We want a robot that drives itself round empty rooms and disinfects them with UV-C light. Small clinics, labs and schools will order it from our catalogue, about 200 a year. They have a caretaker but no technician, so he must be able to change a lamp without tools, start a run from a screen, and wheel the robot away by hand when its charge is low. It should sell near €9,000. That leaves about €4,500 for parts and labour, and I don't want more than €40,000 in tooling.

The lamp is the 30 W tube these places already stock: 19 mm glass, G13 caps, 894.6 mm between cap faces. We promise 180 W of them, shining all round. Total draw is 280 W on our usual 37 V supply, and it must run 2.5 hours on that, then charge itself at a dock or from a cord. To get between beds and benches it has to stay within 480 mm in every direction at the base and turn on the spot. Keep it under 1.65 m high and 65 kg, so it goes upright into our van and two people can load it.

It should do 0.7 m/s on hard indoor floors, climb and hold on a 1 in 14 ramp, and keep its grip over drain channels and hollows up to 7 mm deep. It must see low things such as stools and bags. UV-C hurts eyes and skin, so the lamps go out when anybody turns up, and that mustn't depend on software. The same goes for the stop button, which also has to bring the robot to rest within 0.4 m on a level floor. It gets wiped down with disinfectant, not hosed.

## Design

**What the numbers ask for**

180 W from 30 W tubes means six tubes, and their length sets the height. With the caps at 436 and 1330 mm above the floor, there is room for a base below and a head above, and the whole comes to 1462 mm. I plan for 57 kg, or 559 N. The ramp is 4.1°; I size for 5°, which pulls back with 49 N. Rolling takes about 12 N, and a start at 0.5 m/s² takes 57 × 0.5 = 28.5 N. That makes about 89 N, or 3.1 N m on each of two 140 mm wheels.

For energy, 37 V × 20.8 Ah = 770 Wh, and at 280 W that lasts 2.7 hours. The pack weighs 4.4 kg and measures 136 × 200 × 76 mm. It belongs low and in the middle, so everything else goes round it.

**Six wheels on a floor that isn't flat**

To turn on the spot within its own outline, the base is round and its driven wheels stand on the centre line. One castor would then leave it free to fall the other way. Moving the axle 80 mm back cures that, but the far edge then sweeps a radius of about 296 mm. So there are four castors, two at each end.

With six rigid wheels, a drain channel would leave the driven pair hanging between the castors. Each drive wheel therefore sits on a trailing arm, with its pivot 63 mm ahead of the axle. A spring 119 mm behind the pivot presses with 36 N, which gives 36 × 119 / 63 = 68 N at the tyre. The wheel's own weight brings that to about 93 N. The arm can drop the wheel 8 mm and lift it nearly 10 mm, and a polyurethane sleeve in a window of the side wall ends the swing.

Because the pivot is 48 mm above the floor, each newton of forward drive adds 48/63 = 0.76 N of tyre load and takes it off the castors. That is why acceleration is limited to 0.5 m/s², and why the robot reverses only to dock, at 0.2 m/s.

The castors stand only 154 mm apart. Each sweeps a circle of about 54 mm radius, which must stay within the robot's outline and clear the pivot block. On the castors alone, with their wheels in line, a push of 559 × 77 / 1360 = 32 N at the head would tip the robot. A 5 mm anti-roll bar between the arms brings the wider drive wheels into play. A 6 mm bar would steady the robot more, but over a hollow it would hold one wheel up, and that wheel's load would run out just short of 7 mm. The 5 mm bar has (5/6)⁴ = 0.48 of its stiffness, about 21 N m a radian.

**A motor where there is no room for one**

A geared motor in line with the wheel, about 120 mm long, would reach to 33 mm from the middle, and the battery stands out to 68 mm. So the motor goes inside the wheel: a bought stator of 95 × 22 mm on a fixed axle, with the magnets in the turning drum. It is rated 5 N m and 13 N m peak. At 5 N m the shear in the air gap is about 16 kPa, which is moderate. At 110 rpm the robot does 0.8 m/s.

If the whole 559 N lands on one wheel, the outer bearing (6001) takes about 320 N. The hollow C45 axle sees 559 × 35.5 mm = 20 N m at the arm's face, which is at most 64 MPa, in the flat where it is clamped.

A spring-applied brake of 2.5 N m sits between arm and wheel. The ramp asks 1.4 N m of each wheel. From 0.8 m/s the two brakes give 71 N and stop the robot in 0.26 m.

**The frame, and the slot the lidar looks through**

A lidar on the head would look over stools and bags. I put it in a slot of the base, about 265 mm up, so the tower has to stand on something that doesn't block the view. Things lower than the scan are left to a depth camera behind a window in the front. Four steel posts join the decks below and above the slot, all within the lidar's blind rear quarter, and the harness climbs behind it too.

The floor plate is 10 mm steel, about 6 kg and low down, where weight helps. Two 4 mm folded walls carry the lower deck. All the plates and brackets are laser-cut, and folded where needed, so they need no tooling beyond drill jigs, and changes stay cheap.

**Column and lamps**

The column has to be mast, reflector and cable duct. Folded reflectors on a separate mast would be a dozen pieces to align. One aluminium extrusion does it: 185 mm over its six flat ribs, 3 mm walls, a trough behind each tube and screw ports inside. The tubes clear the trough bottoms by 10.5 mm.

The upper lamp holders are sprung and give 12 mm upward. The tube's 7 mm pins then leave the lower holder, their tips pass 2.5 mm over the collar's rim, and the tube swings out by hand.

**Covers on a small tooling budget**

Injection moulds for covers of this size would take the €40,000 several times over. The skirt panels, bottom band, light ring, dome and collar are thermoformed on seven simple tools, then routed. That asks for even walls, draft and open shapes, and it leaves no bosses, so screws go through flanges or into the metal behind. A one-piece skirt could only come off downward, with the robot lifted clear of it, so it is four panels. They slide up into grooved aluminium strips, and their screws hide under the band.

The head shell needs hanging bosses and a screen rebate. That earns the one mould, with one slide; the sensor holes are drilled. The small chin and turret are sintered in PA12, since each would otherwise need a mould of its own.

**Cutting the light without software**

The stop button has two closed contacts. Each feeds one of two relays in series for the drives and one of two for the lamps, so either contact alone cuts both and drops the brakes. Four infrared person sensors hold one wire high while they see nobody. A person or a broken wire trips a latch that drops the lamp relays. A button at the rear opens the brakes straight from the battery, for wheeling by hand.

Computer, lidar, screen, inverter, ballasts, motor drivers and castors are bought. Each motor's cable leaves through the hollow axle, is clipped to the arm, and takes the swing in a free loop of about 50 mm radius. The main harness rises through the column, with spare turns that let the head lift 140 mm while plugged in.

**Putting it together and getting back in**

The drive units are built on the bench and drawn up under the floor plate on dowels. Then come shelf, electronics, decks and column. The lamp leads are plugged in before dome and collar come down over the column. Top plate, lamps and head follow, then skirt, battery, anti-roll bar, band and castors. Later, collar and dome slide up to bare the inverter. The battery comes out from below, once the anti-roll bar is off.

**Check against the brief**

- Base within 480 mm: met, 431 mm across and 436 mm front to back over the charging socket.
- Height and mass: met, 1462 mm of 1650 and 57 kg of 65. For two people to load it, it still needs handholds.
- Lamps: met, six of the stock tube, 180 W, all round. Change without tools: met, 12 mm of lift where the collar asks 9.5. The dose in a room has yet to be worked out.
- 2.5 hours at 280 W on 37 V: 2.7 hours by calculation, from the pack's full charge. The 12 V converter cuts out at 33 V with some charge left, which eats into that 10% margin. The listed loads take 230 W, which leaves 50 W for drives and losses, so draw and run time are to be tested. Charging: contacts, dock sensor and socket are provided, to be tested; the dock itself is a separate job.
- Turning on the spot: met, the driven wheels stand on the centre line. Starting from the screen and finding its own way: provided, to be tested.
- Speed: met, 0.8 m/s against 0.7. Ramp: met in torque, 3.1 N m asked at 5° against 5 N m rated, and 1.4 N m to hold on 1 in 14 against the brakes' 2.5; the motor's heating is to be tested, and so is the grip of 45 / (93 + 34) = 0.35 that a start at 5° needs.
- Dips of 7 mm: met for a channel under both drive wheels, as the arms drop 8 mm and 93 − 21 = 72 N stay on each tyre. The push to lift the castors out of a channel must still be worked out. Met by calculation for a hollow under one wheel: its arm turns 7/63 = 0.11 rad, which takes 37 N off the tyre through the anti-roll bar and 21 N through the longer spring. That leaves 93 − 37 − 21 = 35 N, where rolling on the level asks 6 N of each wheel.
- Stop within 0.4 m on the level: not shown yet. It takes 0.26 m once the brakes close, which leaves them 0.14 / 0.8 = 0.18 s to do so. Braking unloads the tyres, which then need a grip of about 0.54; that and the brakes' delay are to be tested. Going down the ramp it takes about 0.6 m.
- Lamps out for people, stop without software, low obstacles: provided, to be tested. Passive infrared can miss someone standing still and trip as the robot drives; if so, another kind of sensor must replace it.
- Wheeling by hand: met at low charge: 1% of the pack, 7.7 Wh, holds both 6 W brakes open for 38 minutes. With the battery empty or out, the brakes stay shut, until a mechanical release is added.
- Wiping: with the main switch off. Alcohol can craze the acrylic rings and windows, so they and the paint need a test with the usual disinfectants, and another plastic if they fail. The well round the column is open, so no spraying.
- Price, parts and labour, tooling: not costed. Before release they need a priced parts list and quotes for forming tools, dies and mould. Thermoformed covers, laser-cut plates and the single mould serve them.

The weakness I like least is tipping: with a 6 mm bar I estimate that about 55 N sideways at the head would overturn it, and the 5 mm bar leaves less, at worst the 32 N of the castors alone. That is the price of the narrow castor track. Forward, with the front castors trailing to 118 mm from the middle, it takes at most 559 × 118 / 1360 = 49 N. A fall can hurt someone, so I count this as missed, and I won't release the model that follows until it stands both wider and longer, within the 480 mm allowed and the 8 kg in hand, and the push it then takes is worked out and tested all round, with the 5 mm bar. For that the castors have to move out, and frame, skirt and band must be laid out anew round them. The model still has the narrower, shorter stance. How long the painted ABS lasts beside the lamps also needs a test.

design.py (build123d, millimetres) builds the pieces and their assembly, and ends with product, the parts list, where each made piece names the folder of its shop programs. Its other words: bodies: what moves as one, the first standing still; joins: how the copies of a body hold; joints: a tree, each at 0 in the pose drawn; stops: copies that meet at the end of a range; rolls: how it runs on the floor; springs: their two ends; cables: drawn only; order: each copy with the way it comes from, and how far; show: about six seconds of the product at work; along: threaded on before the wire is fixed; yearly: how many are made in a year; spec: the ratings, loads, sizes and flows of such a product; drives: what moves each axis. Part 1 of 4:

FILE: design.py
"""UV-C disinfection robot: a round differential-drive base, a reflector column with six tubes, and a head with a screen."""

import functools
import math

from build123d import *


# Heights are above the floor. The screen looks to -y, and angles round the robot run from there toward +x.
HEIGHT = 1462
MASS = 57000

# ---- Skirt and bottom band
SKIRT_R, SKIRT_WALL, SKIRT_LOW, SKIRT_TOP = 212, 3, 78, 255
SEAM_ANGLE, SEAM_GAP = 55, 1.8
SEAMS = (SEAM_ANGLE, 180 - SEAM_ANGLE, 180 + SEAM_ANGLE, -SEAM_ANGLE)
FACET_Z, FACET_TILT = 193, 9  # the flat for the window starts here and leans back
WINDOW_TOP, WINDOW_TIP, WINDOW_HALF = 50.5, -8, 59  # triangle on the flat, before its corners are rounded
WINDOW_CORNER, WINDOW_NOSE, WINDOW_PLAY = 6, 33, 0.3
WINDOW_LIP, WINDOW_T = 2, 5  # bonding flange
STRIP_W, STRIP_TOP, STRIP_FACE, STRIP_WEB, STRIP_PLAY = 21, 224, 1, 1.2, 0.8  # the play takes both coats and 0.3 of scatter in the formed wall
STRIP_BACK_W, STRIP_BACK_T, STRIP_SCREW_R, PANEL_SCREW_ANGLE, PANEL_SCREW_Z = 42, 3, 194, 4, 102
BAND_R, BAND_WALL, BAND_SEAT, BAND_TOP, BAND_DRAFT, BAND_BEND = 213, 1.6, 74, 113, 2.6, 4  # radius and bend at mid wall
BAND_DIP, BAND_DIP_Y, BAND_RAMP_Y = 96, 56, 104  # the top edge dips beside the wheels
BAND_BORE, BAND_NOTCH = 191, (392, 150, 8)  # bottom flange and its notches for the wheels
BAND_SCREW_R, BAND_SCREW_ANGLES = 198, (14, 46, 134, 166, 194, 226, 314, 346)

# ---- Light ring, dome and collar
RING_R, RING_WALL, RING_LOW, RING_TOP, RING_DRAFT, RING_BEND = 211.3, 2.5, 281, 301, 3, 3.5  # radius and bend at mid wall
RING_BORE, RING_SCREW_R, RING_SCREW_ANGLES = 180, 188, (45, 135, 225, 315)
TRIM_R, TRIM_T = 214, 3
TRIM_BORE, TRIM_RIB, TRIM_LEG, TRIM_LIP = 196, 2, 13.5, 4  # the leg carries the LED strip
TRIM_UPPER_R, TRIM_LOWER_R = 208, 210.3  # lips that centre the dome and the light ring
LED_W, LED_T, GLOW_LED_W = 10, 2, 5
DOME_LOW, DOME_TOP, DOME_WALL, DOME_BEND = RING_TOP + TRIM_T, 417, 2.5, 4.5
DOME_FOOT_R, DOME_WAIST, DOME_SHOULDER_R = 210.7, (189.5, 362.5), 156.5  # at mid wall
DOME_BORE = 134  # it passes the pedestal plate
COLLAR_R, COLLAR_RIDGE_R, COLLAR_WELL_R, COLLAR_TOP, COLLAR_WALL, COLLAR_BEND = 152.5, 127.5, 122.5, 438, 2.7, 2.5  # at mid wall
COLLAR_EDGE_R = 153.6  # the foot is trimmed to a blunt edge
COLLAR_BORE, COLLAR_SCREW_R, COLLAR_SCREW_ANGLES = 112.5, 116.5, (30, 150, 270)  # the bore passes the LED strip, so collar and dome slide up the column for service
GLOW_R, GLOW_T = 119.5, 8

# ---- Frame
FRAME_R, FRAME_FLAT = 204, 197
FLOOR_Z, FLOOR_T = 84, 10
FLOOR_TOP = FLOOR_Z + FLOOR_T
DECK_T, LIDAR_DECK_Z, UPPER_DECK_Z = 6, 246, 275
LIDAR_DECK_TOP, UPPER_DECK_TOP = LIDAR_DECK_Z + DECK_T, UPPER_DECK_Z + DECK_T
SLOT_H = UPPER_DECK_Z - LIDAR_DECK_TOP
LINER_T, LINER_PLAY, LINER_EYE = 2, 1, 72  # LINER_EYE: the step round the lidar
BATTERY_PLAY, TRAY, TRAY_SCREWS = 0.75, (130, 240, 3), (110, 222)  # the battery stands in an opening of the floor plate, on a tray under it
WALL_T, WALL_X, WALL_L, WALL_FOOT_X, WALL_TOP_X = 4, 116, 200, 78, 150  # WALL_X at mid sheet
WALL_SCREW_X, DECK_SCREW_X, DECK_SCREW_Y = 92, 137, 80
BUSH_X, BUSH_Y, BUSH_HOLE, BUSH_PLAY = 94, 37, 16, 1.2  # way of the brake's lead through the floor; its plug passes it
LEAD_WAY_X, LEAD_WAY_W = (85, 101), 32  # the motor's cable swings in this opening of floor and wall, clear of its edges
SLOT_POST_D, SLOT_POST_X, SLOT_POST_Y = 22, 100, (-20, 95)  # all four in the lidar's blind quarter
DUCT_Y, DUCT_D, DUCT_HOLE, DUCT_BORE, DUCT_PLAY = 120, 45, 40, 34, 0.4
PEDESTAL_R, PEDESTAL_T, PEDESTAL_TOP = 131, 6, 425
PEDESTAL_Z = PEDESTAL_TOP - PEDESTAL_T
POST_D, POST_R, POST_ANGLES, POST_THREAD = 20, 120, (60, 120, 240, 300), 18  # in front of the troughs, where a driver passes the column
CORE_HOLE = 60  # harness hole in the pedestal, foot and top plates
VENT = (36, 6)
BARB, BARB_L = 0.4, 2  # of the snap-in cable bushes
PLATE_EARTH, COLUMN_EARTH, DECK_EARTH, EARTH_SLOT = (0, 50), (0, -57), (-72, 85), (50, 14)  # PLATE_EARTH: in the foot plate and in the top plate
LUG_HOLE, LUG_D, LUG_T, LUG_NECK, LUG_BARREL, LUG_SLEEVE, EARTH_WASHER = 4.3, 8, 0.75, 7, (3.3, 4.8), (4.3, 10), (4.3, 8, 0.6)
LUG_END = LUG_NECK + LUG_SLEEVE[1]
COLUMN_WASHER = (6.4, 11, 0.7)

# ---- Wheels and suspension
WHEEL_D, TYRE_CROWN = 140, 5
AXLE_Z = WHEEL_D / 2
PIVOT_Y, PIVOT_Z, PIVOT_BOSS = -63, 48, 13.5
ARM_X, ARM_T, ARM_FILLET = 122, 16, 5  # inner face
ARM_DROOP, ARM_BUMP = 7, 9  # degrees: 8 down into a dip, 10 up over a sill
ARM_MID, HUB_X = ARM_X + ARM_T / 2, ARM_X + ARM_T
ARM_BACK = ((39, 70), (26, 84))  # outline behind the horn
ARM_BROW, ARM_BELLY, ARM_JAW, ARM_TAIL_END, ARM_TAIL_T = (-35, 80), (-47.5, 46), 26, 70, 10
STOP_Z, STOP_D, HORN_R, STOP_WINDOW_W = 130, 16, 12, 96
SPRING_Y, SPRING_Z, SPRING_D, SPRING_WIRE, SPRING_COILS, SPRING_FREE = 56, 40, 24, 1.6, 7, 82  # 0.85 N/mm, 36 N as fitted
BAR_D, BAR_Y, BAR_BEND, BAR_LEG, BAR_PLAY, BAR_PIN = 5, -40, 12, 18, 0.1, 13  # anti-roll bar, 21 N m a radian; a screw crosses each leg BAR_PIN above the arm's belly
BAR_Z, BAR_TOP, BAR_PIN_Z = ARM_BELLY[1] - BAR_BEND, ARM_BELLY[1] + BAR_LEG, ARM_BELLY[1] + BAR_PIN
PILOT_D, PILOT_H, PILOT_EDGE, PILOT_SEAT = 19, 7, 1, 2
SPRING_LOW, SPRING_HIGH = SPRING_Z + PILOT_SEAT, FLOOR_Z - PILOT_SEAT
CLAMP_L, CLAMP_W, CLAMP_T, CLAMP_PITCH, CLAMP_GAP, CLAMP_THREAD = 44, 12, 10, 30, 0.4, 13
BLOCK_W, BLOCK_T, BLOCK_LOW, BLOCK_BEVEL, BLOCK_PITCH, BLOCK_THREAD = 34, 36.5, 35, 8, 20, 16
DOWEL, DOWEL_X, DOWEL_SEAT, DOWEL_PLAY = (6, 16), 112, 9, 0.02  # ISO 2338; two in each block set the wheel's direction
PIVOT_PIN, STOP_PIN = (16, 40, 12, 18, 24, 10), (8, 16, 6, 11, 13, 5.5)  # ISO 7379: shoulder, thread and head, each across and long
PIVOT_BUSH = (16, 18, 12, 24, 1)  # bore, outside, length, flange and its thickness
PIVOT_SHIM, PIVOT_WAVE = (16.1, 22, 0.5), (16.3, 22, 1)  # DIN 988, and a wave washer as fitted: it presses the bushes' flanges, whose friction damps the arm
BLOCK_X = ARM_X - PIVOT_BUSH[4] - BLOCK_T / 2
WHEEL_NOTCH_X, WHEEL_NOTCH_Y, ARM_NOTCH_X, ARM_NOTCH_Y = 147, 78, 120.5, (-47, 42)
CASTOR_X, CASTOR_Y, CASTOR_TRAIL, CASTOR_D, CASTOR_W, CASTOR_CROWN = 77, 140, 22, 63, 26, 9
CASTOR_HUB, CASTOR_SHEET, CASTOR_RACE, CASTOR_BOLT, CASTOR_STEM = 33, 2.5, 44, 8, (10, 15)
CASTOR_HEXAGON, CASTOR_RACES, CASTOR_PLAY = (17, 10), (2.5, 3), 0.2  # the hexagon is high enough for a spanner or crowfoot of common thickness

# ---- The motor's cable: two fixed bends from the axle to a clip on the arm, then a free loop to a clip on the side wall
MOTOR_LEAD_D, LOOP_Z, LOOP_R, ARM_CLIP_Y, WALL_CLIP_Y = 6.5, 116, 51, -28, -72
CLIP_W, CLIP_T, CLIP_REACH, CLIP_END, CLIP_PILLAR = 10, 1.2, 11, 5, 25  # CLIP_REACH: from the screw to the cable
CLIP_RISE, LOOP_TOP = CLIP_T + MOTOR_LEAD_D / 2, LOOP_Z + 2 * LOOP_R
GROMMET_D, GROMMET_H, GROMMET_L = 12, 3, 12

# ---- Hub motor, along its axle from the arm's outer face
AXLE_D, AXLE_PLAY, AXLE_BORE, AXLE_BORE_END, AXLE_FLAT, AXLE_LEAD_HOLE, AXLE_LEAD_U = 16, 0.04, 8, 35, 6, 7, 31
AXLE_FLAT_L, LEAD_SLEEVE = CLAMP_W + 0.4, (6.3, 7.5)  # the sleeve's bore and length; it stands past both edges of its hole
INNER_BEARING, OUTER_BEARING = (17, 35, 10, 22.8), (12, 28, 8, 17.1)  # 6003 and 6001: bore, outside, width, inner ring
INNER_BEARING_U, OUTER_BEARING_U, WAVE_WASHER = 14, 44, (12.2, 17, 0.8)  # the washer as fitted
AXLE_COLLAR_D, STATOR_BORE, STATOR_HUB_U, KEY, KEY_DEPTH = 22, 20, (27, 41), (6, 12), 3.5
STATOR_HUB_D, STATOR_WEB_U, STATOR_NOTCH, SENSOR_LEAD_R, SENSOR_LEAD_HOLE = 30, 36, 8, 21, 6
STATOR_D, STACK_U, YOKE_R, STATOR_SLOTS, TOOTH_W, END_TURN = 95, (22, 44), (26, 31), 27, 4.6, 3
WINDING_R, WINDING_GAP = (31.5, 44), 0.3  # each coil widens with its slots, this far from its neighbours
PHASE_R, CORE_D = 24.7, 1.8  # where the phase cores, 1 mm2 in PTFE, meet the winding's links
MAGNETS, MAGNET_W, MAGNET_T, AIR_GAP, GLUE_GAP = 30, 9, 2.5, 0.5, 0.05
DRUM_D, DRUM_BORE, DRUM_FLANGE_D, TYRE_U, DRUM_END = 118, 106, 122, (18, 53), 55
DRUM_BOSS_D, DRUM_RECESS_D, DRUM_RECESS_U, DRUM_RELIEF_D = 36, 100, 50, 22
COVER_U, COVER_SPIGOT, COVER_BOSS_D, COVER_BORE, COVER_SCREW_R, COVER_THREAD = 15, 2, 42, 30, 56, 8
COVER_RECESS = (45, 92)  # between boss and spigot
STUB_U, STUB_FLATS = (8, 13), 38  # the boss runs on into the brake, and two flats turn its disc
ENCODER_D, ENCODER_U, SENSOR_BOARD_BORE = 46, (43.6, DRUM_RECESS_U), 27
BRAKE_D, BRAKE_T, BRAKE_BORE, BRAKE_SCREW_R, BRAKE_SEAT, BRAKE_LEAD = 80, 14, 44, 36, 10.5, (0, -33)
DISC_D, DISC_U, DISC_PLAY = 62, (8.5, 12), 0.2

# ---- Bought units in the base
SHEET_T, EAR_T = 2, 2
BATTERY, BATTERY_PAD, PAD_GAP = (136, 200, 76), (90, 180, 6), 4.5
SHELF_W, SHELF_FOOT, SHELF_SCREW = 148, 124, (40, 115)
SHELF_TOP = FLOOR_Z + BATTERY[2] + PAD_GAP + SHEET_T
COMPUTER, COMPUTER_Y, COMPUTER_SCREWS = (124, 96, 38), -49, (134, 70)
NETWORK, NETWORK_Y, NETWORK_SCREWS = (92, 56, 24), -158, (104, 0)
CONVERTER, CONVERTER_Y, CONVERTER_SCREWS = (76, 40, 28), 146, (88, 0)
DRIVER, DRIVER_Z, DRIVER_SCREWS = (110, 64, 24), 202, (96, 44)
INVERTER, INVERTER_Y, INVERTER_SCREWS = (150, 90, 52), -5, (162, 60)
BALLAST, BALLAST_AT, BALLAST_SCREWS = (144, 40, 28), ((135, 90), (128, 0), (135, 270)), (156, 0)  # radius and angle
FAN, FAN_AT, FAN_PITCH, FAN_BORE = (50, 15), (-55, 132), 40, 47
GRILLE_PITCH, GRILLE_SLOTS = 11, (28, 44, 44, 28)
SPEAKER, SPEAKER_AT, SPEAKER_HOLE = (40, 5.5), (55, 132), 34
LIDAR_Y, LIDAR_Z, LIDAR_BASE, LIDAR_HEAD_D, LIDAR_TOP, LIDAR_SCREWS = -140, 198, (60, 60, 47), 54, 274, (46, 46)
CRADLE_W, CRADLE_HALF, CRADLE_FLANGE, CRADLE_SCREW = 102, 35, 19, (44, 46)
CAMERA, CAMERA_Z, CAMERA_SCREWS = (68, 18, 16), 224, (45, 0)
CONSOLE, CONSOLE_Y, CONSOLE_Z, CONSOLE_CORNER, CONSOLE_SCREWS = (120, 76, 16), 196, 162, 8, (104, 58)
CONSOLE_WELL, CONSOLE_WELL_Y, POCKET_CORNER, COUNTERBORE = (92, 29), 19, 4.5, 6.5
SWITCH_X, DOCK_SENSOR_X, RELEASE_X, RELEASE_DEPTH = -28, 4, 32, 34
CONSOLE_BROW, INLET_AT, INLET_WALL, INLET_POCKET = 28, (32, 49), 3, 24  # the inlet stands on the block's face above the well, with its coupling ring in the open
CONSOLE_SEAT = 13  # under the screws' heads
CONTACT, CONTACT_Y, CONTACT_SEAT, CONTACT_PITCH, CONTACT_PLAY = (88, 12, 5), (-23, -6), 12, 70, 0.2
PILLAR_L, PILLAR_STUD, PILLAR_HOLE = 20, 4, 9  # a brass pillar leads the current from each contact through the block
BRACKET_T, BRACKET_FOOT, BRACKET_SCREW = 3, 168, (45, 178)
SWITCH_RIM, SWITCH_HOLE, SWITCH_DEPTH = (31, 25, 2.2), (28.5, 22), 17
PANEL_HOLE = 16.2  # for the GX16 inlet, the dock sensor and the two 16 mm buttons
PLUG, ELBOW_PLUG = (10, 8, 5), (16, 10, 10)  # a mated keyed plug on a unit; the motor's is angled, and its outlet is turned to the front

# Where the plugs stand on the units' top faces
COMPUTER_PLUGS = {"left bus": (45, 12), "right bus": (-45, 12), "supply": (-26, 12), "serial": (26, 12), "screen": (4, 12), "sound": (15, 12)}
COMPUTER_FRONT_PLUGS, COMPUTER_FRONT_Z = {"network": 25, "camera": -56}, 11
NETWORK_PLUGS = {"lidar": (0, 18), "computer": (25, 18), "supply": (-36, 18)}
CONVERTER_PLUGS = {"in": (-16, -10), "computer": (-12, 10), "screen": (4, -10), "lidar": (-28, 10), "network": (-28, -10)}
INVERTER_PLUGS = {"in": (55, 0), "left": (0, -34), "front": (-60, 0), "right": (0, 34),
                  "foot earth": (55, -32), "deck earth": (55, 32), "column earth": (-52, -32), "top earth": (-30, -32)}
BALLAST_PLUGS = {"mains": (0, 0), "upper": (18, 0), "lower": (40, 0)}  # upper and lower on both sides of the middle
DRIVER_PLUG_Y, DRIVER_BUS_X, BATTERY_PLUG = 26, 25, (58, -40, 71)
BATTERY_STEP = (20, 10)  # along one top edge, for its plug and lead

# ---- Boards
BOARD_T, BOARD_CORNER, BOARD_HOLE, STANDOFF_H, STANDOFF_HOLE = 1.6, 3, 3.2, 10, 4.2
CLINCH_HOLE, CLINCH_SHANK, CLINCH_BODY = 5.4, 0.9, (7.9, 2)  # M4
POWER_BOARD, POWER_BOARD_Y = (146, 96), 52
POWER_BOARD_HOLES = [(x, y) for x in (-68, 0, 68) for y in (-42, 42)]
POWER_PLUGS = {"battery": (0, 24), "drive switch": (34, 40), "lamp switch": (-32, 41), "left drive": (67, 26), "right drive": (67, 12), "inverter": (-67, 14),
               "converter": (-67, 31), "inlet": (-21, -9), "dock": (-6, -9), "left brake": (56, -43), "right brake": (45, -43), "dock sensor": (30, -43),
               "serial": (14, -43), "head": (-16, -43), "glow": (-34, -43), "ring": (-45, -43), "fan": (-56, -43), "release": (22, 3)}
HEAD_BOARD, HEAD_BOARD_AT, HEAD_BOARD_Z = (46, 70), (-58, 12), 1410
HEAD_BOARD_HOLES = [(x, y) for x in (-18, 18) for y in (-30, 30)]
HEAD_PLUGS = {"harness": (-16, 0), "stop A": (-6, 28), "stop B": (6, 28), "rear": (16, 18), "right": (16, 6), "left": (16, -6), "front": (16, -18)}

# ---- Column and lamps
LAMPS, LAMP_R, RIB_R, RIB_W, TROUGH_R = 6, 86, 92.5, 42, 66  # TROUGH_R: to the bottom of a trough
COLUMN_WALL, PORT_R, PORT_D, PORT_SLIT, PORT_THREAD = 3, 85.5, 11, 2.4, 22  # screw ports behind the ribs
EARTH_PORT_D, EARTH_PORT_SLIT, EARTH_PORT_THREAD = 9, 1.6, 10  # a port of its own behind the front trough
LAMP_ANGLES = [k * 360 / LAMPS for k in range(LAMPS)]
RIB_ANGLES = [a + 180 / LAMPS for a in LAMP_ANGLES]
FOOT_R, FOOT_T = 110, 10
COLUMN_Z, TOP_PLATE_Z, TOP_PLATE_T = PEDESTAL_TOP + FOOT_T, 1296, 5
TOP_PLATE_TOP = TOP_PLATE_Z + TOP_PLATE_T
TUBE_L, TUBE_D, TUBE_WALL, CAP_D, CAP_L = 894.6, 19, 1, 20, 23
G13_PITCH, G13_PIN_D, G13_PIN_L = 12.7, 2.4, 7  # IEC 60061 cap G13
LAMP_Z = COLUMN_Z + 0.5
SOCKET_D, SOCKET_HOLE, SOCKET_PITCH, SOCKET_EAR, SOCKET_TAIL, CUP_D, CUP_H = 21, 21.5, 34, (43, 10, 3), 12, 26, 54
CUP_MOUTH, LAMP_SWING = 22, 8  # cup and top plate open outward, so that a tube can lean 7 degrees
SOCKET_THREAD, GLOW_LEAD_ANGLE, GLOW_LEAD_HOLE = 6, 195, 6

# ---- Head
HEAD_LOW, HEAD_R, HEAD_DRAFT, HEAD_SHOULDER, HEAD_TOP, HEAD_TOP_R, HEAD_WALL = 1295, 140, 1, 1402, 1423, 110, 3
HOOD_ANGLE = 75  # here the hood leaves the drum
HOOD_ROWS = ((1285, 92), (HEAD_SHOULDER, 91), (1411, 90.8), (1416, 88.7), (1418.3, 84))  # height, half width at the screen
HOOD_CROWN = (76, -98)  # on top: half width, and how far it reaches forward
CHIN_Z, CHIN_SLOPE, CHIN_END_Y, CHIN_WING_Y, CHIN_PLAY = 1307, 24, -45, -62, 0.3  # a seam parts the hood's underside from the shell
CHIN_SCREW_R, CHIN_SCREW_ANGLES, CHIN_LUG = 128, (-22, 22), 9
SCREEN_Y, SCREEN_Z, SCREEN_TILT, SCREEN_RIM = -139.5, 1372, 30, 2.5
GLASS, GLASS_CORNER, GLASS_PLAY = (177, 102, 2), 7, 0.3
SCREEN_WINDOW = (158, 90)  # frames the active area of 154.2 x 85.9, and leaves a ledge all round for the glass in front and the panel behind
DISPLAY, DISPLAY_CASE, DISPLAY_Y, DISPLAY_PLAY, DISPLAY_PLUG_Y = (165, 100, 3.5), (150, 84, 8.5), 2, 0.8, 25  # stock 7 inch panel, and its computer behind it
DISPLAY_FRONT = GLASS[2] + HEAD_WALL
DISPLAY_BACK = DISPLAY_FRONT + DISPLAY[2] + DISPLAY_CASE[2]
HANGER_W, HANGER_LOW, HANGER_END, HANGER_PITCH, HANGER_SCREW, HANGER_BOSS_Y = 110, 31, -77, 90, 37, -85  # the screen's bracket; LOW and SCREW run up the screen
DISPLAY_PLUGS = {"network": -14, "supply": 12, "camera": 25, "aerial": 38, "service": 71}
NOSE_W, NOSE_Y, NOSE_LOW, NOSE_WALL, NOSE_SENSOR_Z = 32, -160, 1290.5, 2, 1299.8
MIC_X, MIC_D, SERVICE_X, SERVICE_DEPTH, USB_C = 62, 3, 71, 11, (9, 3.3, 6.5)
SENSOR_Z, SENSOR_ANGLES, SENSOR_D, SENSOR_L, SENSOR_RIM, SENSOR_LENS = 1353, (90, 180, 270), 14, 12, (16, 1.2), 10
SENSOR_HOLE = SENSOR_D + 0.5
TURRET_D, TURRET_TOP_D, TURRET_WALL, TURRET_GLASS = 61, 59, 2.5, 2
TURRET_SCREW_R, TURRET_SCREW_ANGLES, TURRET_HOLE, TURRET_EYE = 24, (0, 120, 240), 30, 18
EYE_Z, EYE_BOARD, EYE_LENS, EYE_SCREWS = 1440, 36, (14, 15), ((10, 10), (-10, -10))
EYE_LEDS, EYE_LED_R, EYE_LED, EYE_LED_HOLE = 4, 14.5, (5, 17), 7  # infrared lamps round the lens, each in a hole of its own
STOP_Y, STOP_HEAD_D, STOP_RISE, STOP_TRAVEL, STOP_DEPTH = 86, 18, 13, 3, 34
HEAD_POST_R, HEAD_POST_ANGLES, HEAD_POST_L, HEAD_INSERT_HOLE = 122, (80, 150, 210, 280), 90, 24  # far enough from the column for a straight driver
AERIAL, AERIAL_AT = (16, 70, 1), (62, 15)
HEAD_VENT_R, HEAD_VENT_ANGLES = 122, (100, 128, 180, 232, 260)
TOP_PLATE_R, CEILING = HEAD_R - HEAD_WALL - 0.6, HEAD_TOP - HEAD_WALL

# ---- Screws
PITCH = {3: 0.5, 4: 0.7, 5: 0.8, 6: 1, 8: 1.25, 10: 1.5, 12: 1.75}
CLEARANCE = {2.2: 2.5, 2.9: 3.2, 3: 3.4, 4: 4.5, 5: 5.5, 6: 6.6, 8: 9}
PILOT = 0.78  # core hole of a thread-forming screw, in diameters
SINK, SMALL_SINK = 2.24, 1.85  # heads of ISO 10642 and ISO 7046, in diameters
LEAD_IN = 0.5

UP, DOWN = (Align.CENTER, Align.CENTER, Align.MIN), (Align.CENTER, Align.CENTER, Align.MAX)
SUB, FAR = Mode.SUBTRACT, 600


def tan(angle):
    return math.tan(math.radians(angle))


def around(r, angle):
    return r * math.sin(math.radians(angle)), -r * math.cos(math.radians(angle))


def ring_of(r, angles):
    return [around(r, a) for a in angles]


def grid(pitch, x=0, y=0):
    """The corners of a rectangle about x, y; two points where one pitch is 0."""
    return sorted({(x + i * pitch[0] / 2, y + j * pitch[1] / 2) for i in (-1, 1) for j in (-1, 1)})


def both_sides(points):
    return [(side * x, y) for side in (1, -1) for x, y in points]


def seen_from(places, points):
    """Points of each place, in the plan of the robot."""
    return [tuple((place * Pos(*p)).position)[:2] for place in places for p in points]


def facing(origin, normal):
    """A frame on an upright or leaning face: z out of it, x level."""
    return Plane(origin, x_dir=Vector(0, 0, 1).cross(Vector(normal)), z_dir=normal).location


def on_drum(r, angle, z):
    return facing((*around(r, angle), z), (*around(1, angle), 0))


def swung(y, z, angle):
    """Where a point of a swing arm lies when the arm has turned."""
    v = Vector(y - PIVOT_Y, z - PIVOT_Z).rotate(Axis.Z, angle)
    return PIVOT_Y + v.X, PIVOT_Z + v.Y


def head_radius(z):
    shoulder = HEAD_R - (HEAD_SHOULDER - HEAD_LOW) * tan(HEAD_DRAFT)
    if z <= HEAD_SHOULDER:
        return HEAD_R - (z - HEAD_LOW) * tan(HEAD_DRAFT)
    return shoulder + (HEAD_TOP_R - shoulder) * (z - HEAD_SHOULDER) / (HEAD_TOP - HEAD_SHOULDER)


# Frames and hole patterns that two pieces share
FLIP = Rot(180, 0, 0)
FACET = facing((0, -SKIRT_R, FACET_Z), (0, -1, tan(FACET_TILT)))
SCREEN = facing((0, SCREEN_Y, SCREEN_Z), (0, -1, tan(SCREEN_TILT)))
CHIN = SCREEN * Location((0, -GLASS[1] / 2 - SCREEN_RIM, 0), (90, 0, 0))  # under the screen, z down and out
CONSOLE_FACE = facing((0, CONSOLE_Y, CONSOLE_Z), (0, 1, 0))
CAMERA_FACE = facing((0, LIDAR_Y - CRADLE_HALF - SHEET_T / 2, CAMERA_Z), (0, -1, 0))
DRIVER_FACE = facing((WALL_X - WALL_T / 2, 0, DRIVER_Z), (-1, 0, 0))
HEAD_BOARD_FACE = Location((*HEAD_BOARD_AT, HEAD_BOARD_Z), (0, 180, 0))
INVERTER_AT = Location((0, INVERTER_Y, UPPER_DECK_TOP), 90)
BALLASTS = [Location((*around(r, a), UPPER_DECK_TOP), a) for r, a in BALLAST_AT]
LAMP_PLACES = [Location((*around(LAMP_R, a), 0), a) for a in LAMP_ANGLES]
SEAM_PLACES = [Rot(0, 0, a) for a in SEAMS]
SIDE_SENSORS = [on_drum(head_radius(SENSOR_Z - SENSOR_RIM[0] / 2), a, SENSOR_Z) for a in SENSOR_ANGLES]

CASTOR_POINTS = grid((2 * CASTOR_X, 2 * CASTOR_Y))
BLOCK_POINTS = both_sides(grid((0, BLOCK_PITCH), WALL_SCREW_X, PIVOT_Y))
WALL_POINTS = [(x, -y) for x, y in BLOCK_POINTS]
DECK_POINTS = both_sides([(DECK_SCREW_X, y) for y in (-DECK_SCREW_Y, 0, DECK_SCREW_Y)])
DOWEL_POINTS = both_sides(grid((0, BLOCK_PITCH), DOWEL_X, PIVOT_Y))
TRAY_POINTS = grid(TRAY_SCREWS)
BUSH_POINTS = both_sides([(BUSH_X, BUSH_Y)])
SPRING_POINTS = both_sides([(ARM_MID, SPRING_Y)])
SHELF_POINTS = grid((2 * SHELF_SCREW[0], 2 * SHELF_SCREW[1]))
BRACKET_POINTS = both_sides([BRACKET_SCREW])
FLOOR_UNIT_POINTS = grid(NETWORK_SCREWS, 0, NETWORK_Y) + grid(CONVERTER_SCREWS, 0, CONVERTER_Y)
COMPUTER_POINTS = grid(COMPUTER_SCREWS, 0, COMPUTER_Y)
STANDOFF_POINTS = [(x, POWER_BOARD_Y + y) for x, y in POWER_BOARD_HOLES]
BAND_POINTS = ring_of(BAND_SCREW_R, BAND_SCREW_ANGLES)
STRIP_POINTS = ring_of(STRIP_SCREW_R, SEAMS)
CRADLE_POINTS = grid((2 * CRADLE_SCREW[0], 2 * CRADLE_SCREW[1]), 0, LIDAR_Y)
SLOT_POST_POINTS = both_sides([(SLOT_POST_X, y) for y in SLOT_POST_Y])
POST_POINTS = ring_of(POST_R, POST_ANGLES)
DECK_UNIT_POINTS = seen_from([INVERTER_AT], grid(INVERTER_SCREWS)) + seen_from(BALLASTS, grid(BALLAST_SCREWS))
FAN_POINTS = grid((FAN_PITCH, FAN_PITCH), *FAN_AT)
RING_POINTS = ring_of(RING_SCREW_R, RING_SCREW_ANGLES)
COLLAR_POINTS = ring_of(COLLAR_SCREW_R, COLLAR_SCREW_ANGLES)
GLOW_LEAD_AT = around(FOOT_R - 2, GLOW_LEAD_ANGLE)
PORT_POINTS = ring_of(PORT_R, RIB_ANGLES)
SOCKET_POINTS = seen_from(LAMP_PLACES, grid((SOCKET_PITCH, 0)))
HEAD_POST_POINTS = ring_of(HEAD_POST_R, HEAD_POST_ANGLES)
HEAD_BOARD_POINTS = seen_from([HEAD_BOARD_FACE], HEAD_BOARD_HOLES)
HANGER_POINTS = grid((HANGER_PITCH, 0), 0, HANGER_BOSS_Y)
DISPLAY_SCREWS = grid((HANGER_PITCH, 0), 0, HANGER_SCREW)
CHIN_POINTS = ring_of(CHIN_SCREW_R, CHIN_SCREW_ANGLES)
TURRET_POINTS = ring_of(TURRET_SCREW_R, TURRET_SCREW_ANGLES)
COVER_POINTS = ring_of(COVER_SCREW_R, range(0, 360, 60))
BRAKE_POINTS = ring_of(BRAKE_SCREW_R, (60, 180, 300))
ARM_BRAKE_POINTS = [(x, AXLE_Z + y) for x, y in BRAKE_POINTS]
PILLAR_POINTS = [(0, y) for y in CONTACT_Y]
CONTACT_POINTS = [p for y in CONTACT_Y for p in grid((CONTACT_PITCH, 0), 0, y)]
CLAMP_Z = AXLE_Z - AXLE_FLAT
CLAMP_HOLES = [Location((y, CLAMP_Z + CLAMP_GAP, 0), (90, 0, 0)) for y in (-CLAMP_PITCH / 2, CLAMP_PITCH / 2)]
PILOT_HOLE = Location((SPRING_Y, SPRING_Z, 0), (-90, 0, 0))
BAR_HOLE = Location((BAR_Y, ARM_BELLY[1], 0), (90, 0, 0))
ARM_CLIP_AT = (ARM_CLIP_Y, LOOP_Z + CLIP_REACH)
WALL_CLIP_HOLES = [facing((WALL_X - WALL_T / 2, y, LOOP_TOP - CLIP_REACH), (-1, 0, 0)) for y in (WALL_CLIP_Y, -WALL_CLIP_Y)]  # for either side of the robot
BLOCK_HOLES, DOWEL_HOLES = ([Location((y, FLOOR_Z - PIVOT_Z, x - BLOCK_X), (-90, 0, 0)) for y in (-BLOCK_PITCH / 2, BLOCK_PITCH / 2)] for x in (WALL_SCREW_X, DOWEL_X))


def panel_screws(half_angle):
    """Both screws of a skirt panel that faces -y."""
    return [on_drum(SKIRT_R, side * (half_angle - PANEL_SCREW_ANGLE), PANEL_SCREW_Z) for side in (-1, 1)]


# ---------------------------------------------------------------- Features

def rod(d, z0, z1, mode=Mode.ADD):
    with Locations((0, 0, min(z0, z1))):
        Cylinder(d / 2, abs(z1 - z0), align=UP, mode=mode)


def block(x, y, z, mode=Mode.ADD):
    """A box between three pairs of limits."""
    with Locations((min(x), min(y), min(z))):
        Box(*(abs(b - a) for a, b in (x, y, z)), align=Align.MIN, mode=mode)


def holes(d, points):
    with Locations(*points):
        Cylinder(d / 2, 2 * HEIGHT, mode=SUB)


def countersunk(d, places, head=SINK, depth=12):
    """Countersunk clearance holes that run down from each place."""
    with Locations(*places):
        Cylinder(CLEARANCE[d] / 2, depth, align=DOWN, mode=SUB)
        Cone(d / 2, head * d / 2, (head - 1) * d / 2, align=DOWN, mode=SUB)


def blind_threads(d, depth, places):
    """Tapped holes that run down from each place; the drill goes three pitches further."""
    core = (d - PITCH[d]) / 2
    with Locations(*places):
        Cylinder(d / 2, depth, align=DOWN, mode=SUB)
        Cylinder(core, depth + 3 * PITCH[d], align=DOWN, mode=SUB)
        with Locations((0, 0, -depth - 3 * PITCH[d])):
            Cone(0, core, core / tan(59), align=DOWN, mode=SUB)


def at_height(z, points, turn=Rot(0, 0, 0)):
    return [Pos(x, y, z) * turn for x, y in points]


def turned(points, mode=Mode.ADD):
    """Revolves a section of (radius, height) about z."""
    with BuildSketch(Plane.XZ) as section:
        Polygon(*points, align=None)
    revolve(section.sketch, Axis.Z, mode=mode)


def tube(inside, outside, z0, z1, edge=0.0):
    """A ring; with edge, its four corners are chamfered."""
    with BuildSketch(Plane.XZ) as section:
        with Locations(((inside + outside) / 4, (z0 + z1) / 2)):
            Rectangle((outside - inside) / 2, z1 - z0)
        if edge:
            chamfer(section.vertices(), edge)
    revolve(section.sketch, Axis.Z)


def rounded(size, corner, z0, z1, at=(0, 0), mode=Mode.ADD, frame=Location()):
    with BuildSketch(Plane(frame).offset(z0)) as outline:
        with Locations(at):
            RectangleRounded(size[0], size[1], corner)
    extrude(outline.sketch, z1 - z0, mode=mode)


def hexagon(across, z0, z1, mode=Mode.ADD):
    with BuildSketch(Plane.XY.offset(z0)) as outline:
        RegularPolygon(across / 2, 6, major_radius=False)
    extrude(outline.sketch, z1 - z0, mode=mode)


def wall_along(line, thickness):
    """The section of a sheet whose middle follows the line, which lies in x and y."""
    with BuildSketch() as section:
        trace(line.edges(), thickness)
    return section.sketch


def bent_line(points, radius):
    with BuildLine() as line:
        FilletPolyline(*points, radius=radius)
    return line.wire()


def folded(points, thickness, width, plane=Plane.XZ):
    """A strip bent at each point, with an inside radius of one thickness."""
    extrude(plane * wall_along(bent_line(points, 1.5 * thickness), thickness), width / 2, dir=plane.z_dir, both=True)


def formed(line, thickness, low, high):
    """A round thermoformed shell, trimmed to two heights."""
    revolve(Plane.XZ * wall_along(line, thickness), Axis.Z)
    rod(FAR, low, high, Mode.INTERSECT)


# ---------------------------------------------------------------- Covers of the base

def band_line():
    z = BAND_SEAT - BAND_WALL / 2
    return bent_line([(BAND_BORE - 10, z), (BAND_R, z), (BAND_R + (BAND_TOP + 5 - z) * tan(BAND_DRAFT), BAND_TOP + 5)], BAND_BEND)


def band_opening():
    with BuildSketch() as opening:
        Circle(BAND_BORE)
        RectangleRounded(*BAND_NOTCH)
    return opening.sketch


def band_ramp():
    """From the dip up to the top edge in two arcs; x runs along the robot, y up."""
    with BuildLine() as ramp:
        foot = TangentArc((BAND_DIP_Y, BAND_DIP), ((BAND_DIP_Y + BAND_RAMP_Y) / 2, (BAND_DIP + BAND_TOP) / 2), tangent=(1, 0))
        TangentArc(foot @ 1, (BAND_RAMP_Y, BAND_TOP), tangent=foot % 1)
    return ramp.wire()


def make_bottom_band():
    with BuildPart() as band:
        formed(band_line(), BAND_WALL, 0, BAND_TOP)
        extrude(band_opening(), BAND_SEAT + 1, mode=SUB)
        with BuildSketch(Plane.YZ):
            with BuildLine():
                add(band_ramp())
                Polyline((BAND_RAMP_Y, BAND_TOP), (0, SKIRT_TOP), (0, BAND_DIP), (BAND_DIP_Y, BAND_DIP))
            make_face()
            mirror(about=Plane.YZ)
        extrude(amount=FAR, both=True, mode=SUB)
        holes(CLEARANCE[4], BAND_POINTS)
    return band.part


def skirt_body(inset, low, high, facet):
    """The skirt's drum, inset from its outside, with or without the window's flat."""
    with BuildPart() as body:
        rod(2 * (SKIRT_R - inset), low, high)
        if facet:
            split(bisect_by=Plane(FACET).offset(-inset), keep=Keep.BOTTOM)
    return body.part


def panel_edge(half_angle):
    """The y of a panel's two side edges."""
    return around(SKIRT_R, half_angle - math.degrees(SEAM_GAP / 2 / SKIRT_R))[1]


def skirt_panel(half_angle, facet=False):
    add(skirt_body(0, SKIRT_LOW, SKIRT_TOP, facet))
    add(skirt_body(SKIRT_WALL, SKIRT_LOW - 1, SKIRT_TOP + 1, facet), mode=SUB)
    split(bisect_by=Plane.XZ.offset(-panel_edge(half_angle)))
    countersunk(3, panel_screws(half_angle), head=SMALL_SINK)


def window_outline(grow=0.0):
    with BuildSketch() as outline:
        Polygon((0, WINDOW_TIP), (WINDOW_HALF, WINDOW_TOP), (-WINDOW_HALF, WINDOW_TOP), align=None)
        fillet(outline.vertices().group_by(Axis.Y)[-1], WINDOW_CORNER)
        fillet(outline.vertices().group_by(Axis.Y)[0], WINDOW_NOSE)
        if grow:
            offset(amount=grow)
    return outline.sketch


def make_front_panel():
    with BuildPart() as panel:
        skirt_panel(SEAM_ANGLE, facet=True)
        extrude(FACET * window_outline(), 2 * SKIRT_WALL, both=True, mode=SUB)
    return panel.part


def make_side_panel():
    with BuildPart() as panel:
        skirt_panel(90 - SEAM_ANGLE)
    return panel.part


def console_outline(grow=0):
    with BuildSketch() as outline, Locations((0, CONSOLE_BROW / 2)):
        RectangleRounded(CONSOLE[0] + 2 * grow, CONSOLE[1] + CONSOLE_BROW + 2 * grow, CONSOLE_CORNER + grow)
    return outline.sketch


def console_opening():
    return console_outline(1)


def make_rear_panel():
    with BuildPart() as panel:
        skirt_panel(SEAM_ANGLE)
        extrude(Plane.XZ * Pos(0, CONSOLE_Z) * console_opening(), FAR, mode=SUB)
    return panel.part


def make_front_window():
    with BuildPart() as window:
        extrude(window_outline(-WINDOW_PLAY), SKIRT_WALL)
        extrude(window_outline(WINDOW_LIP), SKIRT_WALL - WINDOW_T)
    return window.part


def screw_port(screw=6, boss=PORT_D, slit=PORT_SLIT):
    """In an extruded section: a boss at the screw's core size, slit toward +y."""
    Circle(boss / 2)
    Circle((screw - PITCH[screw]) / 2, mode=SUB)
    Rectangle(slit, boss, align=(Align.CENTER, Align.MIN), mode=SUB)


def strip_section():
    """An H with a screw port behind it: the edges of two panels slide up between its face and its back."""
    with BuildSketch() as section:
        for r, thickness, width in ((SKIRT_R + STRIP_PLAY, STRIP_FACE, STRIP_W), (SKIRT_R - SKIRT_WALL - STRIP_BACK_T, STRIP_BACK_T, STRIP_BACK_W)):
            with BuildSketch(mode=Mode.PRIVATE) as flange:
                Circle(r + thickness)
                Circle(r, mode=SUB)
                Rectangle(width, FAR, align=(Align.CENTER, Align.MAX), mode=Mode.INTERSECT)
            add(flange.sketch)
        with Locations((0, -STRIP_SCREW_R)):
            Rectangle(STRIP_WEB, SKIRT_R + STRIP_PLAY + STRIP_FACE / 2 - STRIP_SCREW_R, align=(Align.CENTER, Align.MAX))
            Rectangle(STRIP_BACK_T, SKIRT_R - SKIRT_WALL - 1 - STRIP_SCREW_R, align=(Align.CENTER, Align.MAX))
            screw_port()
    return section.sketch


def strip_face_outline():
    """What is left of the face; x across, y up."""
    with BuildSketch() as outline:
        with Locations((0, BAND_TOP + LEAD_IN)):
            Rectangle(STRIP_W + 1, STRIP_TOP - BAND_TOP - LEAD_IN, align=(Align.CENTER, Align.MIN))
        fillet(outline.vertices().group_by(Axis.Y)[-1], STRIP_W / 2 - 0.5)
    return outline.sketch


STRIP_ENDS = [Pos(0, -STRIP_SCREW_R, LIDAR_DECK_Z), Pos(0, -STRIP_SCREW_R, FLOOR_TOP) * FLIP]


def make_seam_strip():
    with BuildPart() as strip:
        extrude(Plane.XY.offset(FLOOR_TOP) * strip_section(), LIDAR_DECK_Z - FLOOR_TOP)
        with BuildSketch(Plane.XZ.offset(SKIRT_R - LEAD_IN)):
            Rectangle(FAR, FAR)
            add(strip_face_outline(), mode=SUB)
        extrude(amount=SKIRT_WALL, mode=SUB)
        with Locations(*STRIP_ENDS):
            rod(6, 0, -PORT_THREAD, SUB)
        with Locations(*panel_screws(2 * PANEL_SCREW_ANGLE)):
            rod(3, 0, -SKIRT_WALL - STRIP_BACK_T - 1, SUB)
    return strip.part


def make_slot_liner():
    with BuildPart() as liner:
        with BuildSketch():
            Circle(SKIRT_R - SKIRT_WALL - LINER_PLAY)
            flat = SKIRT_R - SKIRT_WALL - LINER_PLAY - (SKIRT_TOP - FACET_Z) * tan(FACET_TILT)
            split(bisect_by=Plane.XZ.offset(flat), keep=Keep.BOTTOM)
        extrude(amount=LINER_T)
        holes(LINER_EYE, [(0, LIDAR_Y)])
        holes(SLOT_POST_D + 1, SLOT_POST_POINTS)
        holes(DUCT_D + 1, [(0, DUCT_Y)])
        for d, points in ((4, DECK_POINTS), (6, STRIP_POINTS)):  # the deck's screws stay free
            holes(math.ceil(SINK * d + 1), points)
    return liner.part


def light_ring_line():
    z = RING_LOW + RING_WALL / 2
    return bent_line([(RING_BORE - 10, z), (RING_R, z), (RING_R + (RING_TOP + 5 - z) * tan(RING_DRAFT), RING_TOP + 5)], RING_BEND)


def make_light_ring():
    with BuildPart() as ring:
        formed(light_ring_line(), RING_WALL, 0, RING_TOP)
        holes(2 * RING_BORE, [(0, 0)])
        holes(CLEARANCE[4], RING_POINTS)
    return ring.part


TRIM_SECTION = [(TRIM_BORE, -TRIM_LEG), (TRIM_BORE + TRIM_RIB, -TRIM_LEG), (TRIM_BORE + TRIM_RIB, 0),
                (TRIM_LOWER_R - TRIM_RIB, 0), (TRIM_LOWER_R - TRIM_RIB, -TRIM_LIP), (TRIM_LOWER_R, -TRIM_LIP), (TRIM_LOWER_R, 0),
                (TRIM_R, 0), (TRIM_R, TRIM_T),
                (TRIM_UPPER_R, TRIM_T), (TRIM_UPPER_R, TRIM_T + TRIM_LIP), (TRIM_UPPER_R - TRIM_RIB, TRIM_T + TRIM_LIP), (TRIM_UPPER_R - TRIM_RIB, TRIM_T),
                (TRIM_BORE, TRIM_T)]


def make_trim_ring():
    with BuildPart() as trim:
        turned(TRIM_SECTION)
    return trim.part


def dome_line():
    top = DOME_TOP - DOME_WALL / 2
    with BuildSketch() as outline:
        with BuildLine():
            flank = ThreePointArc((DOME_SHOULDER_R, top), DOME_WAIST, (DOME_FOOT_R, DOME_LOW))
            Polyline(flank @ 1, flank @ 1 + 6 * (flank % 1), (DOME_BORE - 10, top), flank @ 0)
        make_face()
        fillet(outline.vertices().group_by(Axis.Y)[-1].sort_by(Axis.X)[-1], DOME_BEND)
    return Wire(outline.edges().sort_by(SortBy.LENGTH)[:-1])


def make_dome():
    with BuildPart() as dome:
        formed(dome_line(), DOME_WALL, DOME_LOW, FAR)
        rod(2 * DOME_BORE, 0, FAR, SUB)
    return dome.part


def collar_line():
    top, floor = COLLAR_TOP - COLLAR_WALL / 2, PEDESTAL_TOP + COLLAR_WALL / 2
    past = Vector(COLLAR_R - COLLAR_RIDGE_R, DOME_TOP - top).normalized() * 11
    return bent_line([(COLLAR_BORE - 10, floor), (COLLAR_WELL_R - 0.6, floor), (COLLAR_WELL_R, top), (COLLAR_RIDGE_R, top), (COLLAR_R + past.X, DOME_TOP + past.Y)], COLLAR_BEND)


def make_collar():
    with BuildPart() as collar:
        formed(collar_line(), COLLAR_WALL, DOME_TOP, FAR)
        rod(2 * COLLAR_BORE, 0, FAR, SUB)
        rod(2 * COLLAR_EDGE_R, 0, FAR, Mode.INTERSECT)
        countersunk(3, at_height(PEDESTAL_TOP + COLLAR_WALL, COLLAR_POINTS), head=SMALL_SINK)
    return collar.part


def make_glow_ring():
    with BuildPart() as ring:
        tube(2 * (FOOT_R + LED_T + 0.3), 2 * GLOW_R, 0, GLOW_T)
    return ring.part


# ---------------------------------------------------------------- Frame

def make_floor_plate():
    with BuildPart() as plate:
        with BuildSketch() as outline:
            Circle(FRAME_R)
            split(bisect_by=Plane.XZ.offset(FRAME_FLAT), keep=Keep.BOTTOM)
            with Locations(*both_sides([(WHEEL_NOTCH_X + 50, 0)])):
                Rectangle(100, 2 * WHEEL_NOTCH_Y, mode=SUB)
            with Locations(*both_sides([(ARM_NOTCH_X + 25, sum(ARM_NOTCH_Y) / 2)])):
                Rectangle(50, ARM_NOTCH_Y[1] - ARM_NOTCH_Y[0], mode=SUB)
            with Locations(*both_sides([(LEAD_WAY_X[0] + 25, 0)])):
                Rectangle(50, LEAD_WAY_W, mode=SUB)
            fillet([v for v in outline.vertices() if LEAD_WAY_X[0] - 1 < abs(v.X) and abs(v.Y) > 1], FLOOR_T / 2)
            RectangleRounded(BATTERY[0] + 2 * BATTERY_PLAY, BATTERY[1] + 2 * BATTERY_PLAY, 4, mode=SUB)  # its edges locate the battery
        extrude(amount=FLOOR_T)
        holes(DOWEL[0] + DOWEL_PLAY, DOWEL_POINTS)
        holes(CASTOR_STEM[0], CASTOR_POINTS)
        holes(BUSH_HOLE, BUSH_POINTS)
        holes(CLEARANCE[6], BLOCK_POINTS + STRIP_POINTS)
        holes(6, WALL_POINTS)
        holes(5, SPRING_POINTS + SHELF_POINTS + BRACKET_POINTS + TRAY_POINTS)
        holes(4, BAND_POINTS + FLOOR_UNIT_POINTS)
    return plate.part


WALL_LINE = [(WALL_FOOT_X, FLOOR_TOP + WALL_T / 2), (WALL_X, FLOOR_TOP + WALL_T / 2), (WALL_X, LIDAR_DECK_Z - WALL_T / 2), (WALL_TOP_X, LIDAR_DECK_Z - WALL_T / 2)]

def make_side_wall():
    low, high = swung(0, STOP_Z, -ARM_DROOP)[1] - STOP_D / 2, swung(0, STOP_Z, ARM_BUMP)[1] + STOP_D / 2
    with BuildPart() as wall:
        folded(WALL_LINE, WALL_T, WALL_L)
        holes(CLEARANCE[6], [p for p in BLOCK_POINTS + WALL_POINTS if p[0] > 0])
        holes(BUSH_HOLE + BUSH_PLAY, grid((0, 2 * BUSH_Y), BUSH_X))  # for either side of the robot
        rounded((LEAD_WAY_X[1] - LEAD_WAY_X[0], LEAD_WAY_W), 5, 0, FAR, (sum(LEAD_WAY_X) / 2, 0), SUB)
        with Locations(*WALL_CLIP_HOLES):
            rod(4, 0, -WALL_T, SUB)
        holes(4, [p for p in DECK_POINTS if p[0] > 0])
        rounded((STOP_WINDOW_W, high - low), 3, 0, FAR, (0, (low + high) / 2), SUB, Plane.YZ.location)  # its edges end the arm's swing
        with Locations(DRIVER_FACE):
            holes(CLEARANCE[4], grid(DRIVER_SCREWS))
    return wall.part


def make_lidar_deck():
    with BuildPart() as deck:
        with BuildSketch():
            Circle(FRAME_R)
            split(bisect_by=Plane.XZ.offset(FRAME_FLAT), keep=Keep.BOTTOM)
        extrude(amount=DECK_T)
        holes(LIDAR_HEAD_D + 2, [(0, LIDAR_Y)])
        holes(DUCT_HOLE, [(0, DUCT_Y)])
        holes(CLEARANCE[8], SLOT_POST_POINTS)
        holes(4, CRADLE_POINTS)
        countersunk(4, at_height(DECK_T, DECK_POINTS))
        countersunk(6, at_height(DECK_T, STRIP_POINTS))
    return deck.part


def make_upper_deck():
    with BuildPart() as deck:
        with BuildSketch():
            Circle(FRAME_R)
            with Locations(*both_sides([(INVERTER[1] / 2 + 20, INVERTER_Y)])), GridLocations(0, 15, 1, 9):
                SlotOverall(VENT[0] - 10, VENT[1], mode=SUB)  # the fan's air leaves by these
            for k, length in enumerate(GRILLE_SLOTS):  # and comes in by this guard
                with Locations((FAN_AT[0], FAN_AT[1] + (k - (len(GRILLE_SLOTS) - 1) / 2) * GRILLE_PITCH)):
                    SlotOverall(length, VENT[1], mode=SUB)
        extrude(amount=DECK_T)
        holes(DUCT_HOLE, [(0, DUCT_Y)])
        holes(SPEAKER_HOLE, [SPEAKER_AT])
        holes(CLEARANCE[8], SLOT_POST_POINTS)
        holes(CLEARANCE[6], POST_POINTS)
        holes(4, [*DECK_UNIT_POINTS, *FAN_POINTS, *RING_POINTS, DECK_EARTH])
    return deck.part


def earth_slots(*points):
    """Room for an earth lug at each point, and for its lead."""
    with Locations(*[(x + LUG_END, y) for x, y in points]):
        SlotOverall(*EARTH_SLOT, mode=SUB)


def make_pedestal_plate():
    with BuildPart() as plate:
        with BuildSketch():
            Circle(PEDESTAL_R)
            with Locations(*LAMP_PLACES):
                SlotOverall(SOCKET_EAR[0] + 5, SOCKET_D + 3, mode=SUB)
            earth_slots(PLATE_EARTH, COLUMN_EARTH)
        extrude(amount=PEDESTAL_T)
        holes(CORE_HOLE, [(0, 0)])
        holes(GLOW_LEAD_HOLE, [GLOW_LEAD_AT])
        holes(CLEARANCE[6], PORT_POINTS)
        holes(3, COLLAR_POINTS)
        countersunk(6, at_height(PEDESTAL_T, POST_POINTS))
    return plate.part


def make_slot_post():
    with BuildPart() as post:
        rod(SLOT_POST_D, 0, SLOT_H)
        chamfer(post.edges().filter_by(GeomType.CIRCLE), LEAD_IN)
        Hole(8 / 2)
    return post.part


def make_pedestal_post():
    length = PEDESTAL_Z - UPPER_DECK_TOP
    with BuildPart() as post:
        rod(POST_D, 0, length)
        chamfer(post.edges().filter_by(GeomType.CIRCLE), LEAD_IN)
        blind_threads(6, POST_THREAD, [Pos(0, 0, length), FLIP])
    return post.part


def make_harness_duct():
    with BuildPart() as duct:
        tube(DUCT_BORE, DUCT_HOLE - DUCT_PLAY, -DECK_T, SLOT_H + DECK_T, LEAD_IN)
        tube(DUCT_BORE + 2, DUCT_D, 0, SLOT_H - DUCT_PLAY / 2)
    return duct.part


SHELF_LINE = [(side * y, z) for side in (-1, 1) for y, z in
              [(SHELF_FOOT, FLOOR_TOP + SHEET_T / 2), (BATTERY[1] / 2 + 1.5, FLOOR_TOP + SHEET_T / 2), (BATTERY[1] / 2 + 1.5, SHELF_TOP - SHEET_T / 2)][::-side]]


def make_battery_shelf():
    with BuildPart() as shelf:
        folded(SHELF_LINE, SHEET_T, SHELF_W, Plane.YZ)
        holes(CLEARANCE[5], SHELF_POINTS)
        holes(CLINCH_HOLE, COMPUTER_POINTS)
        holes(STANDOFF_HOLE, STANDOFF_POINTS)
    return shelf.part


def make_battery_tray():
    with BuildPart() as tray:
        rounded(TRAY, 8, 0, TRAY[2])
        holes(CLEARANCE[5], TRAY_POINTS)
    return tray.part


def make_battery_pad():
    with BuildPart() as pad:
        rounded(BATTERY_PAD, 5, 0, BATTERY_PAD[2])
    return pad.part


CRADLE_LINE = [(LIDAR_Y + side * y, z) for side in (-1, 1) for y, z in
               [(CRADLE_HALF + CRADLE_FLANGE, LIDAR_DECK_Z - SHEET_T / 2), (CRADLE_HALF, LIDAR_DECK_Z - SHEET_T / 2), (CRADLE_HALF, LIDAR_Z - SHEET_T / 2)][::-side]]


def make_lidar_cradle():
    with BuildPart() as cradle:
        folded(CRADLE_LINE, SHEET_T, CRADLE_W, Plane.YZ)
        holes(CLEARANCE[4], CRADLE_POINTS)
        holes(CLEARANCE[3], grid(LIDAR_SCREWS, 0, LIDAR_Y))
        rounded((40, 14), 3, 0, FAR, (-7, LIDAR_Y), SUB)  # for the lidar's two plugs
        with Locations(CAMERA_FACE), Locations(*grid(CAMERA_SCREWS)):
            rod(CLEARANCE[3], 0, -SHEET_T, SUB)
            rod(8, -2 * CRADLE_HALF, -2 * CRADLE_HALF - SHEET_T, SUB)  # the driver reaches the camera's screws through these
    return cradle.part


BRACKET_LINE = [(BRACKET_FOOT, FLOOR_TOP + BRACKET_T / 2), (CONSOLE_Y - BRACKET_T / 2, FLOOR_TOP + BRACKET_T / 2), (CONSOLE_Y - BRACKET_T / 2, CONSOLE_Z + CONSOLE[1] / 2)]


def make_console_bracket():
    with BuildPart() as bracket:
        folded(BRACKET_LINE, BRACKET_T, CONSOLE[0], Plane.YZ)
        holes(CLEARANCE[5], BRACKET_POINTS)
        rounded((CONTACT[0], 30), 4, -BRACKET_T, 0, (0, sum(CONTACT_Y) / 2), SUB, CONSOLE_FACE)
        rounded(SWITCH_HOLE, 0.3, -BRACKET_T, 0, (SWITCH_X, CONSOLE_WELL_Y), SUB, CONSOLE_FACE)
        with Locations(CONSOLE_FACE):
            holes(PANEL_HOLE, [(RELEASE_X, CONSOLE_WELL_Y), (DOCK_SENSOR_X, CONSOLE_WELL_Y)])
            holes(3, grid(CONSOLE_SCREWS))
    return bracket.part


def make_charging_block():
    with BuildPart() as pad:
        extrude(console_outline(), CONSOLE[2])
        with Locations(INLET_AT):
            rod(PANEL_HOLE, 0, CONSOLE[2], SUB)
            rod(INLET_POCKET, 0, CONSOLE[2] - INLET_WALL, SUB)
        rounded(CONSOLE_WELL, POCKET_CORNER, 0, CONSOLE[2], (0, CONSOLE_WELL_Y), SUB)
        for y in CONTACT_Y:
            rounded((CONTACT[0] + 2 * CONTACT_PLAY, CONTACT[1] + 2 * CONTACT_PLAY), POCKET_CORNER, CONTACT_SEAT, CONSOLE[2], (0, y), SUB)
        holes(CLEARANCE[4], CONTACT_POINTS)
        holes(PILLAR_HOLE, PILLAR_POINTS)
        with Locations(*at_height(CONSOLE[2], grid(CONSOLE_SCREWS))):
            CounterBoreHole(CLEARANCE[3] / 2, COUNTERBORE / 2, CONSOLE[2] - CONSOLE_SEAT)
    return pad.part


def make_charging_contact():
    with BuildPart() as contact:
        rounded(CONTACT, POCKET_CORNER, 0, CONTACT[2])
        holes(4, [(0, 0), *grid((CONTACT_PITCH, 0))])
    return contact.part


# ---------------------------------------------------------------- Suspension and hub motor

def swing_arm_outline():
    """x runs back along the robot from under the axle, y up from the floor."""
    jaw, tail = CLAMP_Z + CLAMP_GAP, SPRING_Z - ARM_TAIL_T

    def touch(centre, radius, point, side):
        v = Vector(point) - Vector(centre)
        return Vector(centre) + v.normalized().rotate(Axis.Z, side * math.degrees(math.acos(radius / v.length))) * radius

    pivot, horn, crest = (PIVOT_Y, PIVOT_Z), (0, STOP_Z), (0, STOP_Z + HORN_R)
    corners = [ARM_BELLY, (-ARM_JAW, ARM_BELLY[1]), (-ARM_JAW, jaw), (ARM_JAW, jaw), (ARM_JAW, tail), (ARM_TAIL_END, tail), (ARM_TAIL_END, SPRING_Z), (ARM_BACK[0][0], SPRING_Z), *ARM_BACK]
    with BuildSketch() as outline:
        with BuildLine():
            under, over = touch(pivot, PIVOT_BOSS, ARM_BELLY, -1), touch(pivot, PIVOT_BOSS, ARM_BROW, 1)
            behind = touch(horn, HORN_R, ARM_BACK[-1], 1)
            FilletPolyline(under, *corners, behind, radius=ARM_FILLET)
            RadiusArc(crest, behind, HORN_R)
            FilletPolyline(crest, (ARM_BROW[0], crest[1]), ARM_BROW, over, radius=2 * ARM_FILLET)
            ThreePointArc(over, (PIVOT_Y - PIVOT_BOSS, PIVOT_Z), under)
        make_face()
        with Locations((0, AXLE_Z - AXLE_D / 2)):
            SlotCenterToCenter(AXLE_D, AXLE_D, rotation=90, mode=SUB)  # the axle's seat
    return outline.sketch
